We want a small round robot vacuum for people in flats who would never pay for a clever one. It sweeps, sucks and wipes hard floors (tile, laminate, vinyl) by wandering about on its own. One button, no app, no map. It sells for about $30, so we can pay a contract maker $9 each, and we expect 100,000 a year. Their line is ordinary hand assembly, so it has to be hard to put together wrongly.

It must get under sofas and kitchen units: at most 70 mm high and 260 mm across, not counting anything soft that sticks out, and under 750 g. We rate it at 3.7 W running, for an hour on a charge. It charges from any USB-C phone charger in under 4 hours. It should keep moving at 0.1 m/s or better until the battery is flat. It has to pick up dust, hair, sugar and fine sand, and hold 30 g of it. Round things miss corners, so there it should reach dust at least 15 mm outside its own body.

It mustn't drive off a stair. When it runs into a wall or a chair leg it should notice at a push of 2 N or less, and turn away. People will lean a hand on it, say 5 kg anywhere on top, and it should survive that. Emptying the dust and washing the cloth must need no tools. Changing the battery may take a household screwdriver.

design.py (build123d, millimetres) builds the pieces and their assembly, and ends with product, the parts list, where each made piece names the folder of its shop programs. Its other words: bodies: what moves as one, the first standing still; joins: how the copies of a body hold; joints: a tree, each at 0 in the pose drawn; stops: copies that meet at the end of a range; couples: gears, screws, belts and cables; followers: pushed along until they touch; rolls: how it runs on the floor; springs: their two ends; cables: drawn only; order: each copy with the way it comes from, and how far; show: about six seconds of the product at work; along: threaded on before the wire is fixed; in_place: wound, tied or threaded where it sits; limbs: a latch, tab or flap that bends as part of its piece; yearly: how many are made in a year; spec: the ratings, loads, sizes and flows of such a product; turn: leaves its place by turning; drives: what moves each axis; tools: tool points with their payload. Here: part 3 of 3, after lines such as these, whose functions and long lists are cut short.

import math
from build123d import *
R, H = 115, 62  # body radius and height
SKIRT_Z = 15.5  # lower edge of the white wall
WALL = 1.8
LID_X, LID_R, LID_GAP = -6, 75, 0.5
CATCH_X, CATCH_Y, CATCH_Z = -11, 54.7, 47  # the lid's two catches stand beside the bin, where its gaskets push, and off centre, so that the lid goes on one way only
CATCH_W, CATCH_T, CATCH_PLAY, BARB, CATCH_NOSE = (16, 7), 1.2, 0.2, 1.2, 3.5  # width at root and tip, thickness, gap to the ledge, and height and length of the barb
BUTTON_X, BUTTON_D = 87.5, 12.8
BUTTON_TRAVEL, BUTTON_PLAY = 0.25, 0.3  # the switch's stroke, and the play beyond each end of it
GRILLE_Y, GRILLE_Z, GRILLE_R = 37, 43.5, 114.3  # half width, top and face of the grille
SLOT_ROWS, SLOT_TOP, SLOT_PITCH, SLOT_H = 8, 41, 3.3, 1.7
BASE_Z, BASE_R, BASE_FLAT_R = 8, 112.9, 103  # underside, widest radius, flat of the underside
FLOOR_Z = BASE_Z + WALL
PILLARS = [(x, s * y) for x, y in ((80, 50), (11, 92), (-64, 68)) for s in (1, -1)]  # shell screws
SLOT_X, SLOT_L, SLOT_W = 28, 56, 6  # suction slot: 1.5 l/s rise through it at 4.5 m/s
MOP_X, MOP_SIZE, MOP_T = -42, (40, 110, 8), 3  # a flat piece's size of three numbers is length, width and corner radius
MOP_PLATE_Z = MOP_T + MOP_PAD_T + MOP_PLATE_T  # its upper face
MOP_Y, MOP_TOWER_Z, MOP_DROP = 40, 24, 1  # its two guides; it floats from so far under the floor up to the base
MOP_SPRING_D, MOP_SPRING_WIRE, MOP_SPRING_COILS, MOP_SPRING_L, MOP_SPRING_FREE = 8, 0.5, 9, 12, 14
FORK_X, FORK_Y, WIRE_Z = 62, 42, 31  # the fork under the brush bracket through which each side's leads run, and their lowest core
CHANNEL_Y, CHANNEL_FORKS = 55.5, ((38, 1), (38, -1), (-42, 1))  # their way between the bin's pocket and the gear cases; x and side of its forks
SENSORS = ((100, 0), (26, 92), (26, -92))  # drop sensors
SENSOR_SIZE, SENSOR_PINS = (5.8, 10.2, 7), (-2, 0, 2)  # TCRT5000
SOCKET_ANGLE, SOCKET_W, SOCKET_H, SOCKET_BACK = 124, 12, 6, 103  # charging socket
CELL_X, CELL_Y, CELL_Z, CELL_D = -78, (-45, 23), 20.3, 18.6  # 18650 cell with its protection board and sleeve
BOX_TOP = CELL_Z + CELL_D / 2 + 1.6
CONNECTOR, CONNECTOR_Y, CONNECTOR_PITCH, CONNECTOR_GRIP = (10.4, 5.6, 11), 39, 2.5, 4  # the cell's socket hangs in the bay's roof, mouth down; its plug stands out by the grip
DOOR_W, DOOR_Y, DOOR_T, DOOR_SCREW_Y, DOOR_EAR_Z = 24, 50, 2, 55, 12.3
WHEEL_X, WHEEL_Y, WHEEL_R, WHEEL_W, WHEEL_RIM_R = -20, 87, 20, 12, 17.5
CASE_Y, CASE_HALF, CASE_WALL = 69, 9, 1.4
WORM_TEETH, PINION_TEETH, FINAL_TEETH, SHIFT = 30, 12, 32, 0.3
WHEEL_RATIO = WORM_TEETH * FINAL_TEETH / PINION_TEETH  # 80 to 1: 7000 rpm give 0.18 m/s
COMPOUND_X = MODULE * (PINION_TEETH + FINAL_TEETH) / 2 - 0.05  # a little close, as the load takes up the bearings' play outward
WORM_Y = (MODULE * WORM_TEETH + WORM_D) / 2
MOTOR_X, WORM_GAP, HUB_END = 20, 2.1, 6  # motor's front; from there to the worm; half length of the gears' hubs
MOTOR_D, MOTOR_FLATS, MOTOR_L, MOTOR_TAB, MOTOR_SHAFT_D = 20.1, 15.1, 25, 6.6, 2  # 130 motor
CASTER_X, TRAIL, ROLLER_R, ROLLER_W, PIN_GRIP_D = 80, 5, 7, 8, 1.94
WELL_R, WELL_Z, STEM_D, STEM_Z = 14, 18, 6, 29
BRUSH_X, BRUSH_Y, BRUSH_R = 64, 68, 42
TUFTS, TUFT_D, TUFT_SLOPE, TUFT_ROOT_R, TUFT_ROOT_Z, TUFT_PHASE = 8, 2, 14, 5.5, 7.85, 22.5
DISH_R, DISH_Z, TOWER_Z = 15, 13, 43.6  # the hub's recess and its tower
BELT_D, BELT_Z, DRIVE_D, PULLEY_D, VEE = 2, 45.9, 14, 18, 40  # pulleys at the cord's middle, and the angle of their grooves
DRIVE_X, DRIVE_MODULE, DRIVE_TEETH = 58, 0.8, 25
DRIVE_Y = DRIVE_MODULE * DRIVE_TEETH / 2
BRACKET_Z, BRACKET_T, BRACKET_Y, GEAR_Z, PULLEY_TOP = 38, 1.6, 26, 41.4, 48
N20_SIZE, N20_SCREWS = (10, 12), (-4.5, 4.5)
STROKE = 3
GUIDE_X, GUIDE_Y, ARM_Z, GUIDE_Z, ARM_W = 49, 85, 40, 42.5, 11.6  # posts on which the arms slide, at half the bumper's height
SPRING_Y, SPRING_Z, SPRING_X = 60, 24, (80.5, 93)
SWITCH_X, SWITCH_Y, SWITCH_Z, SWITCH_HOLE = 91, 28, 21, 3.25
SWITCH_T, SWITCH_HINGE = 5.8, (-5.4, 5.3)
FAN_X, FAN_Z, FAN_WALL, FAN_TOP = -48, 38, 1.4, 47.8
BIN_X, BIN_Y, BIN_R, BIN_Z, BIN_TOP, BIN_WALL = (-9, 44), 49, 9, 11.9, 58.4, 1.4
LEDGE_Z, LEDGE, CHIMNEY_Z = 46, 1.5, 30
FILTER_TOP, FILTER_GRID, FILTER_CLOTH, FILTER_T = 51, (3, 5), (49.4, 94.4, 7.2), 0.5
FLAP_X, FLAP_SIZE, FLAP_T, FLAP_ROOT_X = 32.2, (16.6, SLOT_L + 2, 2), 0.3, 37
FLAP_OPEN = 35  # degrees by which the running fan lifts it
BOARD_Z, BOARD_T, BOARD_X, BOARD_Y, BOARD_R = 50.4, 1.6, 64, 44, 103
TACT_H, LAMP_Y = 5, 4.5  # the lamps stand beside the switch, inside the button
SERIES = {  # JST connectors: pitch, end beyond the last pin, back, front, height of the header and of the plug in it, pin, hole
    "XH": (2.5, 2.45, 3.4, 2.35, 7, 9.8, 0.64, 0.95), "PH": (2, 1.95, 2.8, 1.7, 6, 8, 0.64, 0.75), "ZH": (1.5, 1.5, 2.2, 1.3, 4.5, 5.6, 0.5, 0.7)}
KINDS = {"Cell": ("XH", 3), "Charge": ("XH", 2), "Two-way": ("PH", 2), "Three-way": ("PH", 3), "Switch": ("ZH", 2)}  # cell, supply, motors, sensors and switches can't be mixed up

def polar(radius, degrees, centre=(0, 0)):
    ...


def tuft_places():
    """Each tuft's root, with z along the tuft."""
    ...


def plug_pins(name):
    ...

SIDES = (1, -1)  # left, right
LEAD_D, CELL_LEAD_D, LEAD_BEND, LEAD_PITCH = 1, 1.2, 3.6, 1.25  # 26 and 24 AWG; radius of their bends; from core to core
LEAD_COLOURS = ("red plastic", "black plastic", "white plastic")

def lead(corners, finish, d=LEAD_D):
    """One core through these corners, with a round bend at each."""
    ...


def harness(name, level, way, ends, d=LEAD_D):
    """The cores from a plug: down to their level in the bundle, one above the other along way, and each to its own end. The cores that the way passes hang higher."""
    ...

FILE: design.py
def leads():
    tab_x, tab_z = WHEEL_X + MOTOR_X + MOTOR_L + 3, WHEEL_R + WORM_Y
    sensor_z, switch_z, plug_z = FLOOR_Z + SENSOR_SIZE[2] + 3, SWITCH_Z + SWITCH_T / 2, BOX_TOP - CONNECTOR[2] - CONNECTOR_GRIP
    at_socket = lambda r, y: (*polar(r, SOCKET_ANGLE, polar(y, SOCKET_ANGLE + 90)), SKIRT_Z + SOCKET_H / 2)
    past_fork = lambda s, out: [(FORK_X + run + out, s * (FORK_Y - run + out)) for run in (8, -8)]  # the inner or the outer row in the fork
    inner = lambda s: [(87, s * 24.5), *past_fork(s, -0.6), (46, s * CHANNEL_Y)]
    outer = lambda s: [(82, s * 31.5), *past_fork(s, 0.6)]
    cores = []
    for side, s in zip(("left", "right"), SIDES):
        cores += harness(f"{side} motor", 3, [*outer(s), (47, s * 62)], [[(39, s * CASE_Y, tab_z + dz), (tab_x, s * CASE_Y, tab_z + dz)] for dz in (-s * MOTOR_TAB, s * MOTOR_TAB)])
        x, y = SENSORS[1 if s > 0 else 2]
        cores += harness(f"{side} drop", 0, [*outer(s), (50, s * 62), (42, s * 82)], [[(x, y + dy, WIRE_Z - s * dy), (x, y + dy, sensor_z)] for dy in SENSOR_PINS])
        for k, (x, y) in enumerate(plug_pins(f"{side} bumper")):  # to the switch's common and its open contact
            far = (k == 0) != (s > 0)
            back, to = 79.5 - 2 * far, s * (SWITCH_Y - 5.08 * far)
            cores.append(lead([(x, y, BOARD_Z - SERIES["ZH"][5]), (x, y, switch_z - 2 * far), (back + 2 * far, s * 33.5, switch_z - 2 * far), (back, to, switch_z), (SWITCH_X - 5, to, switch_z)], LEAD_COLOURS[k]))
    for k, (x, y) in enumerate(plug_pins("front drop")):
        cores.append(lead([(x, y, BOARD_Z - SERIES["PH"][5]), (x, y, 36), (SENSORS[0][0], y, 27), (SENSORS[0][0], y, sensor_z)], LEAD_COLOURS[k]))
    cores += harness("brush", 0, [(88, -9.5), (78, -11)], [[(67 + dy / 4, -17 + dy / 4, 24 + dy / 2), (65.5, -16 + dy / 2, 12), (DRIVE_X + 0.9, -DRIVE_Y + dy, 12)] for dy in (-4, 4)])
    cores += harness("fan", 0, [*inner(-1), (-10, -CHANNEL_Y), (-16, -44)], [[(-17 + dy / 8, -26, 18 - dy / 5), (-30, dy, 11.5), (FAN_X + 1, dy, 11.5)] for dy in (-MOTOR_TAB, MOTOR_TAB)])
    cores += harness("charge", 0, [*inner(1), (-48, CHANNEL_Y)], [[at_socket(93, y), at_socket(SOCKET_BACK, y)] for y in (-2, 2)])
    across_cell = (CONNECTOR_PITCH, 0, -CONNECTOR_PITCH)
    cores += harness("cell", 2, [*inner(1), (-62, CHANNEL_Y)], [[(CELL_X + dx, 51 - dx, 36), (CELL_X + dx, CONNECTOR_Y, 36), (CELL_X + dx, CONNECTOR_Y, BOX_TOP + 1)] for dx in across_cell], CELL_LEAD_D)
    for dx, colour in zip(across_cell, LEAD_COLOURS):  # the cell's own lead makes a loop in the bay
        loop = [(CONNECTOR_Y, plug_z), (CONNECTOR_Y, plug_z - 4), (CONNECTOR_Y - 8.5, plug_z - 4), (CONNECTOR_Y - 8.5, CELL_Z + 4), (CELL_Y[1], CELL_Z + 4)]
        cores.append(lead([(CELL_X + dx, y, z) for y, z in loop], colour, CELL_LEAD_D))
    return cores


# ---------------------------------------------------------------- The product
def copies(name, *numbers):
    return [f"{name}-{n}" for n in numbers]


def put(names, way, travel):
    return {"put": [names] if isinstance(names, str) else names, "from": list(way), "travel": travel}


def made(folder, material, finish, **more):
    return {"folder": folder, "material": material, "finish": finish, **more}


def bought(name, material, finish, grams, **more):
    return {"bought": name, "material": material, "finish": finish, "grams": grams, **more}


def coloured(kind, part, name, grams):
    """The headers or plugs of one size, each in its own colour."""
    return {f"{whose} {part}": bought(f"{name}, {colour}", "pa6", f"{colour} plastic", grams) for whose, colour in PLUG_COLOURS[kind].items()}


def hinge(name, at, axis, on="frame", **more):
    return {"name": name, "type": "hinge", "on": on, "moves": name, "at": list(at), "axis": list(axis), **more}


def slide(name, at, axis, travel, start=0, **more):
    return {"name": name, "type": "slide", "on": "frame", "moves": name, "at": list(at), "axis": list(axis), "range": [start, travel], **more}


ABOVE, BELOW, LEFT, RIGHT, AHEAD, BEHIND = (0, 0, 1), (0, 0, -1), (0, 1, 0), (0, -1, 0), (1, 0, 0), (-1, 0, 0)
HANDS = (("left", 1, 1), ("right", 2, -1))  # name, number of the copy, side
WHITE, BLACK, NATURAL = "#ececf1 plastic", "#161616 plastic", "#f1efe6 plastic"
WHEEL_MOTOR = "small brushed DC motor 130, 3.7 V, 7000 rpm, 0.6 A stalled, knurled shaft"
FAN_MOTOR_NAME = "small brushed DC motor 130, 3.7 V, 13000 rpm, knurled shaft"
BRUSH_MOTOR = "micro metal gear motor N20, 3 V, 200 rpm"
MICROSWITCH = "microswitch 12.8 x 6.5 x 5.8 with long lever, 1 A, 0.2 N, solder pins"
TACT = "tactile switch 6 x 6 x 5, surface mount, 1.6 N"
COLLAR_SCREW = bought("collar-head thread-forming screw 2.6 x 8", "steel", "zinc steel", 0.7, threads=[{"male": True, "d": 2.6, "pitch": -1.17, "from": [0, 0, 0], "to": [0, 0, -8]}])
PLUG_COLOURS = {  # plugs of one size, in the order of PLUGS; each shares its colour with its header
    "Two-way": {"Brush": "black", "Fan": "white", "Left motor": "red", "Right motor": "blue"},
    "Three-way": {"Front sensor": "white", "Left sensor": "red", "Right sensor": "blue"},
    "Switch": {"Left switch": "red", "Right switch": "blue"},
}
HEADERS = [f"{name} header-1" for kind in KINDS for name in PLUG_COLOURS.get(kind, [kind])]
HOUSINGS = [name.replace("header", "plug") for name in HEADERS]


def tufts_of(n):
    return copies("Tuft", *range((n - 1) * TUFTS + 1, n * TUFTS + 1))


def wheel_drive_steps(side, n, s):
    out = (0, s, 0)
    return [
        {"group": f"{side} motor", "steps": [{"put": [f"Wheel motor-{n}", f"Wheel motor shaft-{n}"]}, put(f"Capacitor-{n}", AHEAD, 10), put(f"Worm-{n}", BEHIND, 12)]},
        {"group": f"{side} axle", "steps": [{"put": [f"Final gear-{n}"]}, put(f"Axle-{n}", out, 20)]},
        {"group": f"{side} wheel", "steps": [{"put": [f"Wheel-{n}"]}, put(f"Tyre-{n}", out, 15)]},
        {"group": f"{side} drive", "steps": [
            {"put": [f"Gear case-{n}"]}, put(f"Gear pin-{n}", RIGHT, 20), put(f"Compound gear-{n}", RIGHT, 20), put(f"@{side} axle", RIGHT, 35), put(f"@{side} motor", RIGHT, 25),
            put(f"Gear cover-{n}", RIGHT, 30), put(copies("Case screw", 2 * n - 1, 2 * n), RIGHT, 20), put(f"@{side} wheel", out, 20)]},
        put(f"@{side} drive", ABOVE, 55), put(copies("Drive screw", 2 * n - 1, 2 * n), ABOVE, 35),
    ]


def brush_steps(side, n):
    tufting = [put(name, (place * Pos(0, 0, 1)).position - place.position, 8) for name, place in zip(tufts_of(n), tuft_places())]
    return [{"group": f"{side} brush", "steps": [{"put": [f"Brush hub-{n}"]}, *tufting]}, put(f"@{side} brush", BELOW, 15)]


# Supply rails and what hangs on them:
#   VBUS   5 V, 0.5 A, USB-C socket -> plug "charge" -> TP4056 linear charger, which reads the cell's thermistor and ends at 4.2 V
#   VBAT   3.0 to 4.2 V; 18650 cell with protection -> 3 A plug and socket in its bay -> 24 AWG -> 3 A plug "cell" -> 2 A resettable fuse
#   VCC    VBAT through an RC filter, 25 mA: the ATtiny1616 and the button's latch
#   VMOT   VBAT through an AO3401A, 4 A, which the latch turns on and off; about 1 A running and 2.4 A for a moment, as the motors start in turn
#   Wheel motors, 0.15 A running and 0.6 A stalled: two H-bridges of AO3401A and AO3400A, 4 A, with a common shunt on ADC input PB5 -> plugs "left motor", "right motor"
#   Fan motor, 0.55 A and 1.9 A stalled; brush motor, 0.15 A and 0.7 A: one AO3400A each, with flyback diode and a common shunt on ADC input PB4 -> plugs "fan", "brush".
#   The controller cuts a stalled motor; should it fail, the fan's own resettable fuse trips at 1.5 A, and the brush's at 0.5 A.
#   Bumper switches -> plugs "left bumper", "right bumper"; drop sensors, read with their emitters on and off -> plugs "front drop", "left drop", "right drop": inputs of the ATtiny1616
#   The button toggles the latch, and so cuts VMOT without the controller; the controller and the charger can only turn it off. The worms hold the wheels, so there are no brakes.
product = {
    "name": "Slim round robot vacuum cleaner",
    "yearly": 100000,
    "pieces": {
        "Base": made("base", "ABS", BLACK),
        "Top shell": made("top_shell", "ABS", WHITE),
        "Lid": made("lid", "ABS", WHITE),
        "Bumper": made("bumper", "ABS", WHITE),
        "Grille": made("grille", "ABS", BLACK),
        "Button": made("button", "ABS", "#9a9a9e plastic"),
        "Battery door": made("battery_door", "ABS", BLACK),
        "Cell pad": made("cell_pad", "foam", "dark grey foam"),
        "Scraper": made("scraper", "TPE", "dark grey plastic"),
        "Mop cloth": made("mop_cloth", "felt", "light grey felt"),
        "Mop plate": made("mop_plate", "ABS", BLACK),
        "Mop spring": made("mop_spring", "stainless steel 304", "stainless steel"),
        "Gear case": made("gear_case", "acetal (POM)", BLACK),
        "Gear cover": made("gear_cover", "acetal (POM)", BLACK),
        "Worm": made("worm", "acetal (POM)", NATURAL),
        "Compound gear": made("compound_gear", "PA6", NATURAL),
        "Final gear": made("final_gear", "acetal (POM)", NATURAL),
        "Axle": made("axle", "cold-heading steel C10C", "zinc steel"),
        "Wheel": made("wheel", "acetal (POM)", "grey plastic"),
        "Tyre": made("tyre", "TPE", BLACK),
        "Caster fork": made("caster_fork", "acetal (POM)", BLACK),
        "Caster roller": made("caster_roller", "PA6", NATURAL),
        "Brush shaft": made("brush_shaft", "acetal (POM)", NATURAL),
        "Brush hub": made("brush_hub", "PP", BLACK),
        "Brush bracket": made("brush_bracket", "ABS", BLACK),
        "Drive pulley": made("drive_pulley", "acetal (POM)", NATURAL),
        "Idler pulley": made("idler_pulley", "PA6", NATURAL),
        "Fan housing": made("fan_housing", "ABS", BLACK),
        "Fan cover": made("fan_cover", "ABS", BLACK),
        "Impeller": made("impeller", "acetal (POM)", NATURAL),
        "Fan gasket": made("fan_gasket", "foam", "dark grey foam"),
        "Inlet gasket": made("inlet_gasket", "foam", "dark grey foam"),
        "Bin": made("bin", "ABS", BLACK),
        "Bin cover": made("bin_cover", "ABS", BLACK),
        "Filter frame": made("filter_frame", "ABS", BLACK),
        "Filter cloth": made("filter_cloth", "fabric", "white fabric"),
        "Inlet flap": made("inlet_flap", "rubber NBR", "black rubber", flexible=True),
        "Bumper spring": made("bumper_spring", "stainless steel 304", "stainless steel"),
        "Board": made("board", "FR4", "green"),
        "Cell": bought("lithium-ion cell 18650, 3.7 V 1200 mAh, with protection board, thermistor and lead", "steel", "blue plastic", 38),
        "Cell connector": bought("wire-to-wire socket with panel catches, three-way, 2.5 mm pitch, keyed, 3 A", "pa6", "red plastic", 0.6),
        "Cell lead plug": bought("wire-to-wire plug with crimped contacts, three-way, 2.5 mm pitch, keyed, 3 A", "pa6", "red plastic", 0.4),
        "Mop pad": bought("self-adhesive low-profile hook tape 15 x 100", "fabric", "white fabric", 0.5),
        "Wheel motor": bought(WHEEL_MOTOR, "steel", "zinc steel", 16.6),
        "Wheel motor shaft": bought(WHEEL_MOTOR, "steel", "steel", 0.27),
        "Fan motor": bought(FAN_MOTOR_NAME, "steel", "zinc steel", 16.6),
        "Fan motor shaft": bought(FAN_MOTOR_NAME, "steel", "steel", 0.27),
        "Brush motor": bought(BRUSH_MOTOR, "steel", "zinc steel", 8.5, threads=[{"male": False, "d": 1.6, "pitch": 0.35, "from": [x, 0, 0], "to": [x, 0, -1.5]} for x in N20_SCREWS]),
        "Brush motor shaft": bought(BRUSH_MOTOR, "steel", "steel", 1.5),
        "Capacitor": bought("ceramic disc capacitor 100 nF 50 V, tinned copper legs", "copper", "#c8782a plastic", 0.1),
        "Tuft": bought("tuft of nylon brush filament 0.18, folded round its anchor", "PA6", BLACK, 0.08, flexible=True),
        "Belt": bought("round rubber drive belt 2 mm, 60 Shore A, endless, 155 long", "rubber NBR", "black rubber", 0.6, flexible=True),  # stretched 8 %: 1.2 N a strand
        "Bumper switch": bought(MICROSWITCH, "pbt", "black plastic", 0.52),
        "Switch lever": bought(MICROSWITCH, "stainless steel 301", "stainless steel", 0.1),
        "Tact switch": bought(TACT, "pa6", "black plastic", 0.25),
        "Tact plunger": bought(TACT, "pom", "grey plastic", 0.03),
        "Drop sensor": bought("reflective infrared sensor TCRT5000", "PC", "#1c2450 plastic", 0.3),
        "Charging socket": bought("USB-C charging socket for two wires, slot mount, 5 V 3 A, with its CC resistors", "pbt", "black plastic", 1.2),
        **coloured("Two-way", "header", "JST PH header B2B-PH-K, 2 A", 0.1),
        **coloured("Three-way", "header", "JST PH header B3B-PH-K, 2 A", 0.15),
        **coloured("Two-way", "plug", "JST PH plug PHR-2 with crimped contacts, 2 A", 0.1),
        **coloured("Three-way", "plug", "JST PH plug PHR-3 with crimped contacts, 2 A", 0.15),
        "Cell header": bought("JST XH header B3B-XH-A, 3 A", "pa6", NATURAL, 0.25),
        "Cell plug": bought("JST XH plug XHP-3 with crimped contacts, 3 A", "pa6", NATURAL, 0.3),
        "Charge header": bought("JST XH header B2B-XH-A, 3 A", "pa6", NATURAL, 0.2),
        "Charge plug": bought("JST XH plug XHP-2 with crimped contacts, 3 A", "pa6", NATURAL, 0.2),
        **coloured("Switch", "header", "JST ZH header B2B-ZR, 1 A", 0.06),
        **coloured("Switch", "plug", "JST ZH plug ZHR-2 with crimped contacts, 1 A", 0.05),
        "Gear pin": {"bought": "ISO2338 2x16"},
        "Roller pin": bought("steel pin 2 x 12, knurled at one end", "steel", "zinc steel", 0.3),
        "Motor screw": {"bought": "ISO7045 M1.6x3"},
        "Fan screw": {"bought": "TAPPING 2.6x18"},
        **{f"{name} screw": {"bought": "TAPPING 2.6x8"} for name in ("Case", "Bracket", "Board", "Door")},
        **{f"{name} screw": {"bought": "TAPPING 2.6x10"} for name in ("Drive", "Shell")},
        "Switch screw": {"bought": "TAPPING 2x12"},
        **{f"{name} screw": COLLAR_SCREW for name in ("Caster", "Idler", "Bumper", "Mop")},
    },
    "bodies": {
        "frame": ["Base-1"],
        **{f"{side} wheel": [f"{name}-{n}" for name in ("Axle", "Final gear", "Wheel", "Tyre")] for side, n, s in HANDS},
        **{f"{side} compound": [f"Compound gear-{n}"] for side, n, s in HANDS},
        **{f"{side} worm": [f"Wheel motor shaft-{n}", f"Worm-{n}"] for side, n, s in HANDS},
        **{f"{side} brush": [f"Brush shaft-{n}", f"Brush hub-{n}", *tufts_of(n)] for side, n, s in HANDS},
        **{f"{side} switch": [f"Switch lever-{n}"] for side, n, s in HANDS},
        "drive pulley": ["Brush motor shaft-1", "Drive pulley-1"],
        "idler pulley": ["Idler pulley-1"],
        "caster": ["Caster fork-1", "Roller pin-1", "Caster screw-1"],
        "roller": ["Caster roller-1"],
        "fan": ["Fan motor shaft-1", "Impeller-1"],
        "bumper": ["Bumper-1"],
        "mop": ["Mop plate-1", "Mop cloth-1", *copies("Mop pad", 1, 2), *copies("Mop screw", 1, 2)],
        "button": ["Button-1"],
        "plunger": ["Tact plunger-1"],
        "lid": ["Lid-1"],
        "bin": ["Bin-1", "Bin cover-1", "Filter frame-1", "Filter cloth-1", "Inlet flap-1"],
    },
    "joins": [
        *[[f"{a}-{n}", f"{b}-{n}", how] for n in (1, 2) for a, b, how in (
            ("Worm", "Wheel motor shaft", "press"), ("Final gear", "Axle", "press"), ("Wheel", "Axle", "press"), ("Brush hub", "Brush shaft", "snap"), ("Capacitor", "Wheel motor", "solder"))],
        *[[f"Tyre-{n}", f"Wheel-{n}", "press"] for n in (1, 2)],  # stretched over the rim's ridge
        *[[name, f"Brush hub-{n}", "press"] for n in (1, 2) for name in tufts_of(n)],  # driven in with a wire anchor that bites into the hub
        ["Scraper-1", "Base-1", "press"],  # and its flange lies under the inlet gasket
        *[[name, "Base-1", "snap"] for name in copies("Drop sensor", 1, 2, 3)],
        ["Inlet gasket-1", "Base-1", "glue"],
        *[[name, "Mop plate-1", "glue"] for name in copies("Mop pad", 1, 2)],
        *[[name, "Mop cloth-1", "glue"] for name in copies("Mop pad", 1, 2)],  # the hooks grip the cloth, which peels off for washing
        *[[name, "Board-1", "solder"] for name in (*HEADERS, "Tact switch-1")],
        *[[housing, name, "press"] for housing, name in zip(HOUSINGS, HEADERS)],  # held by the contacts and a friction ramp, and pulled by hand
        ["Roller pin-1", "Caster fork-1", "press"],
        ["Drive pulley-1", "Brush motor shaft-1", "press"],
        ["Fan motor-1", "Fan housing-1", "press"],
        ["Impeller-1", "Fan motor shaft-1", "press"],
        ["Fan gasket-1", "Fan cover-1", "glue"],
        ["Cell pad-1", "Battery door-1", "glue"],
        ["Cell connector-1", "Base-1", "snap"],
        ["Cell lead plug-1", "Cell connector-1", "press"],  # as the plugs on the board
        ["Bin cover-1", "Bin-1", "snap"],
        ["Filter cloth-1", "Filter frame-1", "glue"],  # hot melt
        ["Inlet flap-1", "Bin-1", "glue"],  # transfer tape
    ],
    "joints": [
        *[hinge(f"{side} wheel", (WHEEL_X, s * CASE_Y, WHEEL_R), LEFT) for side, n, s in HANDS],
        *[hinge(f"{side} compound", (WHEEL_X + COMPOUND_X, s * CASE_Y, WHEEL_R), LEFT) for side, n, s in HANDS],
        *[hinge(f"{side} worm", (WHEEL_X + MOTOR_X, s * CASE_Y, WHEEL_R + WORM_Y), AHEAD) for side, n, s in HANDS],
        *[hinge(f"{side} brush", (BRUSH_X, s * BRUSH_Y, TOWER_Z), ABOVE) for side, n, s in HANDS],
        *[hinge(f"{side} switch", (SWITCH_X + SWITCH_HINGE[1], s * (SWITCH_Y + SWITCH_HINGE[0]), SWITCH_Z + SWITCH_T / 2), (0, 0, s), range=[0, 10.5]) for side, n, s in HANDS],
        hinge("drive pulley", (DRIVE_X, -DRIVE_Y, BRACKET_Z), ABOVE),
        hinge("idler pulley", (DRIVE_X, DRIVE_Y, BELT_Z), ABOVE),
        hinge("caster", (CASTER_X, 0, WELL_Z), ABOVE),
        hinge("roller", (CASTER_X - TRAIL, 0, ROLLER_R), LEFT, on="caster"),
        hinge("fan", (FAN_X, 0, FAN_Z), ABOVE),
        slide("bumper", (GUIDE_X, 0, ARM_Z + 1), BEHIND, STROKE),
        slide("mop", (MOP_X, 0, MOP_TOWER_Z), ABOVE, BASE_Z - MOP_PLATE_Z, start=-MOP_DROP, lifted=True),  # the floor carries it; it drops to its stop when the cleaner is lifted
        slide("button", (BUTTON_X, 0, H), BELOW, BUTTON_TRAVEL, start=-BUTTON_PLAY),
        slide("plunger", (BUTTON_X, 0, BOARD_Z + BOARD_T + TACT_H), BELOW, BUTTON_TRAVEL),
        # Shut, its catches hold the lid and the lid holds the bin; the hand holds them once they are out
        slide("lid", (LID_X, 0, H), ABOVE, 80, comes_out=True, holds_by="hand"),
        slide("bin", (sum(BIN_X) / 2, 0, BIN_TOP), ABOVE, 55, comes_out=True, holds_by="hand", after={"lid": 80}),
    ],
    "limbs": [
        *[{"name": f"{side} catch", "of": "Lid-1", "box": [[CATCH_X - LID_X - CATCH_W[0], s * CATCH_Y - 4, CATCH_Z - 5], [CATCH_X - LID_X + CATCH_W[0], s * CATCH_Y + 4, H - WALL - 0.6]],
           "at": [CATCH_X, s * (CATCH_Y - CATCH_T / 2), H - WALL], "axis": [-s, 0, 0], "range": [0, 5]} for side, n, s in HANDS],
        {"name": "flap", "of": "Inlet flap-1", "box": [[-FLAP_SIZE[0], -SLOT_L, -1], [FLAP_ROOT_X - FLAP_X, SLOT_L, 1]], "at": [FLAP_ROOT_X, 0, CHIMNEY_Z + FLAP_T], "axis": list(LEFT), "range": [0, 60]},
    ],
    "stops": [
        {"joint": "bumper", "at": 0, "between": ["Bumper-1", "Base-1"]},
        {"joint": "bumper", "at": STROKE, "between": ["Bumper-1", "Base-1"]},
        {"joint": "mop", "at": -MOP_DROP, "between": ["Mop screw-1", "Base-1"]},
        {"joint": "mop", "at": BASE_Z - MOP_PLATE_Z, "between": ["Mop plate-1", "Base-1"]},
        {"joint": "button", "at": -BUTTON_PLAY, "between": ["Button-1", "Top shell-1"]},
        {"joint": "plunger", "at": BUTTON_TRAVEL, "between": ["Tact plunger-1", "Tact switch-1"]},
    ],
    "couples": [
        *[{"follows": f"{side} compound", "drive": f"{side} wheel", "ratio": -FINAL_TEETH / PINION_TEETH, "between": [f"Compound gear-{n}", f"Final gear-{n}"]} for side, n, s in HANDS],
        *[{"follows": f"{side} worm", "drive": f"{side} compound", "ratio": -WORM_TEETH, "between": [f"Worm-{n}", f"Compound gear-{n}"]} for side, n, s in HANDS],
        {"follows": "drive pulley", "drive": "right brush", "between": ["Drive pulley-1", "Brush shaft-2"], "belt": "Belt-2"},
        {"follows": "idler pulley", "drive": "drive pulley", "ratio": -1, "between": ["Idler pulley-1", "Drive pulley-1"]},
        {"follows": "left brush", "drive": "idler pulley", "between": ["Brush shaft-1", "Idler pulley-1"], "belt": "Belt-1"},
    ],
    "followers": [{"joint": f"{side} switch", "between": [f"Switch lever-{n}", "Bumper-1"], "toward": -1} for side, n, s in HANDS]
    + [{"joint": f"{side} catch", "between": [f"{side} catch", "Top shell-1"], "toward": -1} for side, n, s in HANDS]
    + [{"joint": "plunger", "between": ["Tact plunger-1", "Button-1"], "toward": -1}],

    "springs": [{"copy": f"Bumper spring-{n}", "from": ["frame", [SPRING_X[0], s * SPRING_Y, SPRING_Z]], "to": ["bumper", [SPRING_X[1], s * SPRING_Y, SPRING_Z]]} for side, n, s in HANDS]
    + [{"copy": f"Mop spring-{n}", "from": ["mop", [MOP_X, s * MOP_Y, MOP_PLATE_Z]], "to": ["frame", [MOP_X, s * MOP_Y, MOP_PLATE_Z + MOP_SPRING_L]]} for side, n, s in HANDS],
    "drives": [
        *[{"joint": f"{side} wheel", "by": [f"Wheel motor-{n}", f"Wheel motor shaft-{n}"], "rated": 0.022, "peak": 0.07, "speed": 7000 * 6 / WHEEL_RATIO} for side, n, s in HANDS],  # gearing 37 % efficient; speed without load
        {"joint": "right brush", "by": ["Brush motor-1", "Brush motor shaft-1"], "rated": 0.016, "peak": 0.028, "speed": 960},  # both brushes together; aged belts slip at the peak
        {"joint": "fan", "by": ["Fan motor-1", "Fan motor shaft-1"], "rated": 0.0007, "peak": 0.0037, "speed": 60000},
    ],
    "tools": [{"on": "Bin-1", "at": [sum(BIN_X) / 2, 0, CHIMNEY_Z], "payload_kg": 0.03}],
    "rolls": {"along": list(AHEAD), "wheels": [["left wheel", "Tyre-1"], ["right wheel", "Tyre-2"], ["roller", "Caster roller-1"]]},
    "cables": leads(),  # all stay on the base, cut to length and laid in its forks; the top shell carries none
    "order": [
        {"put": ["Base-1"]},
        put("Scraper-1", ABOVE, 50), put("Inlet gasket-1", ABOVE, 45), put(copies("Drop sensor", 1, 2, 3), ABOVE, 45),
        *[put([f"Bumper switch-{n}", f"Switch lever-{n}"], ABOVE, 35) for n in (1, 2)], put(copies("Switch screw", 1, 2), ABOVE, 35),
        {"group": "caster", "steps": [{"put": ["Caster fork-1"]}, put("Caster roller-1", BELOW, 15), put("Roller pin-1", LEFT, 20)]},
        put("@caster", BELOW, 25), put("Caster screw-1", ABOVE, 30),
        {"group": "mop", "steps": [{"put": ["Mop plate-1"]}, put(copies("Mop pad", 1, 2), BELOW, 5), put(copies("Mop spring", 1, 2), ABOVE, 22)]},
        put("@mop", BELOW, 25), put(copies("Mop screw", 1, 2), ABOVE, 35),
        put(["Charging socket-1", "Cell connector-1"], ABOVE, 50),
        *[step for hand in HANDS for step in wheel_drive_steps(*hand)],
        {"group": "fan", "steps": [
            {"put": ["Fan housing-1"]}, put(["Fan motor-1", "Fan motor shaft-1"], BELOW, 25), put("Impeller-1", ABOVE, 12), put("Fan cover-1", ABOVE, 10), put("Fan gasket-1", ABOVE, 10)]},
        put("@fan", ABOVE, 45), put(copies("Fan screw", 1, 2, 3, 4), ABOVE, 25),
        put(copies("Brush shaft", 1, 2), ABOVE, 45),
        {"group": "brush drive", "steps": [
            {"put": ["Brush bracket-1"]}, put(["Brush motor-1", "Brush motor shaft-1"], BELOW, 25), put(copies("Motor screw", 1, 2), ABOVE, 15),
            put("Drive pulley-1", ABOVE, 12), put("Idler pulley-1", ABOVE, 12), put("Idler screw-1", ABOVE, 12)]},
        put("@brush drive", ABOVE, 45), put(copies("Bracket screw", 1, 2), ABOVE, 25),
        {"put": ["Belt-1"], "in_place": "wound"}, {"put": ["Belt-2"], "in_place": "wound"},  # endless, and stretched over their pulleys
        {"group": "board", "steps": [{"put": ["Board-1"]}, put(["Tact switch-1", "Tact plunger-1"], ABOVE, 10), put(HEADERS, BELOW, 10)]},
        put("@board", ABOVE, 15), put(copies("Board screw", 1, 2, 3, 4), ABOVE, 15),
        *[{"put": [name], "path": [[0, 0, -7.5], [30, 0, 0]]} for name in reversed(HOUSINGS)],  # from the open front, and pinched up into their headers
        # The bumper comes in from the front, 3 high, which compresses its springs against their seats, and drops over its posts
        {"group": "bumper", "steps": [{"put": ["Bumper-1"]}, put(copies("Bumper spring", 1, 2), BEHIND, 18)]},
        {"put": ["@bumper"], "path": [[0, 0, 3], [75, 0, 0]]}, put(copies("Bumper screw", 1, 2), ABOVE, 30),
        put("Grille-1", ABOVE, 50), put("Button-1", ABOVE, 15),
        put("Top shell-1", ABOVE, 50), put(copies("Shell screw", *range(1, len(PILLARS) + 1)), BELOW, 55),
        put("Cell-1", BELOW, 30), put("Cell lead plug-1", BELOW, 25),
        {"group": "door", "steps": [{"put": ["Battery door-1"]}, put("Cell pad-1", ABOVE, 5)]},
        {"put": ["@door"], "turn": {"at": [CELL_X, -DOOR_Y - 0.4, FLOOR_Z], "axis": list(BEHIND), "angle": 12}, "path": [[0, 4.3, -0.92], [0, 0, -10]]},
        put("Door screw-1", BELOW, 15),
        *[step for side, n, s in HANDS for step in brush_steps(side, n)],
        put("Mop cloth-1", BELOW, 10),
        {"group": "filter", "steps": [{"put": ["Filter frame-1"]}, put("Filter cloth-1", BELOW, 5)]},
        {"group": "bin", "steps": [{"put": ["Bin-1"]}, put("Inlet flap-1", ABOVE, 35), put("@filter", ABOVE, 18), put("Bin cover-1", ABOVE, 8)]},
        put("@bin", ABOVE, 55), put("Lid-1", ABOVE, 20),
    ],
    "show": [
        {"move": {"button": BUTTON_TRAVEL}, "seconds": 0.3},
        {"move": {"button": 0, "fan": 720, "right brush": 90}, "seconds": 0.4},
        {"move": {"roll": 360, "fan": 7200, "right brush": 1440, "flap": FLAP_OPEN}, "seconds": 2, "steady": True},
        {"move": {"bumper": STROKE, "fan": 8280, "right brush": 1620}, "seconds": 0.3},
        {"move": {"roll": 280, "bumper": 0, "caster": 180, "fan": 10800, "right brush": 2160}, "seconds": 0.8},
        {"move": {"roll": 340, "caster": 360, "fan": 12600, "right brush": 2520, "flap": 0}, "seconds": 0.7},
        {"move": {"lid": 80}, "seconds": 0.7},
        {"move": {"bin": 55}, "seconds": 0.7},
    ],
    "spec": {
        "size": [2 * R, None, H],
        "grams": 640,
        "volts": 3.7, "watts": 3.7, "run_hours": 1,
        "flows": [  # from the slot to the filter cloth, and from its clean side through the fan to the grille
            {"of": "air", "in": [SLOT_X, 0, BASE_Z + 1], "out": [sum(BIN_X) / 2, 0, LEDGE_Z - 3], "open": {"flap": FLAP_OPEN}},
            {"of": "air", "in": [sum(BIN_X) / 2, 0, FILTER_TOP], "out": [-GRILLE_R + 3.5, 14, SLOT_TOP - SLOT_PITCH]},
        ],
    },
}
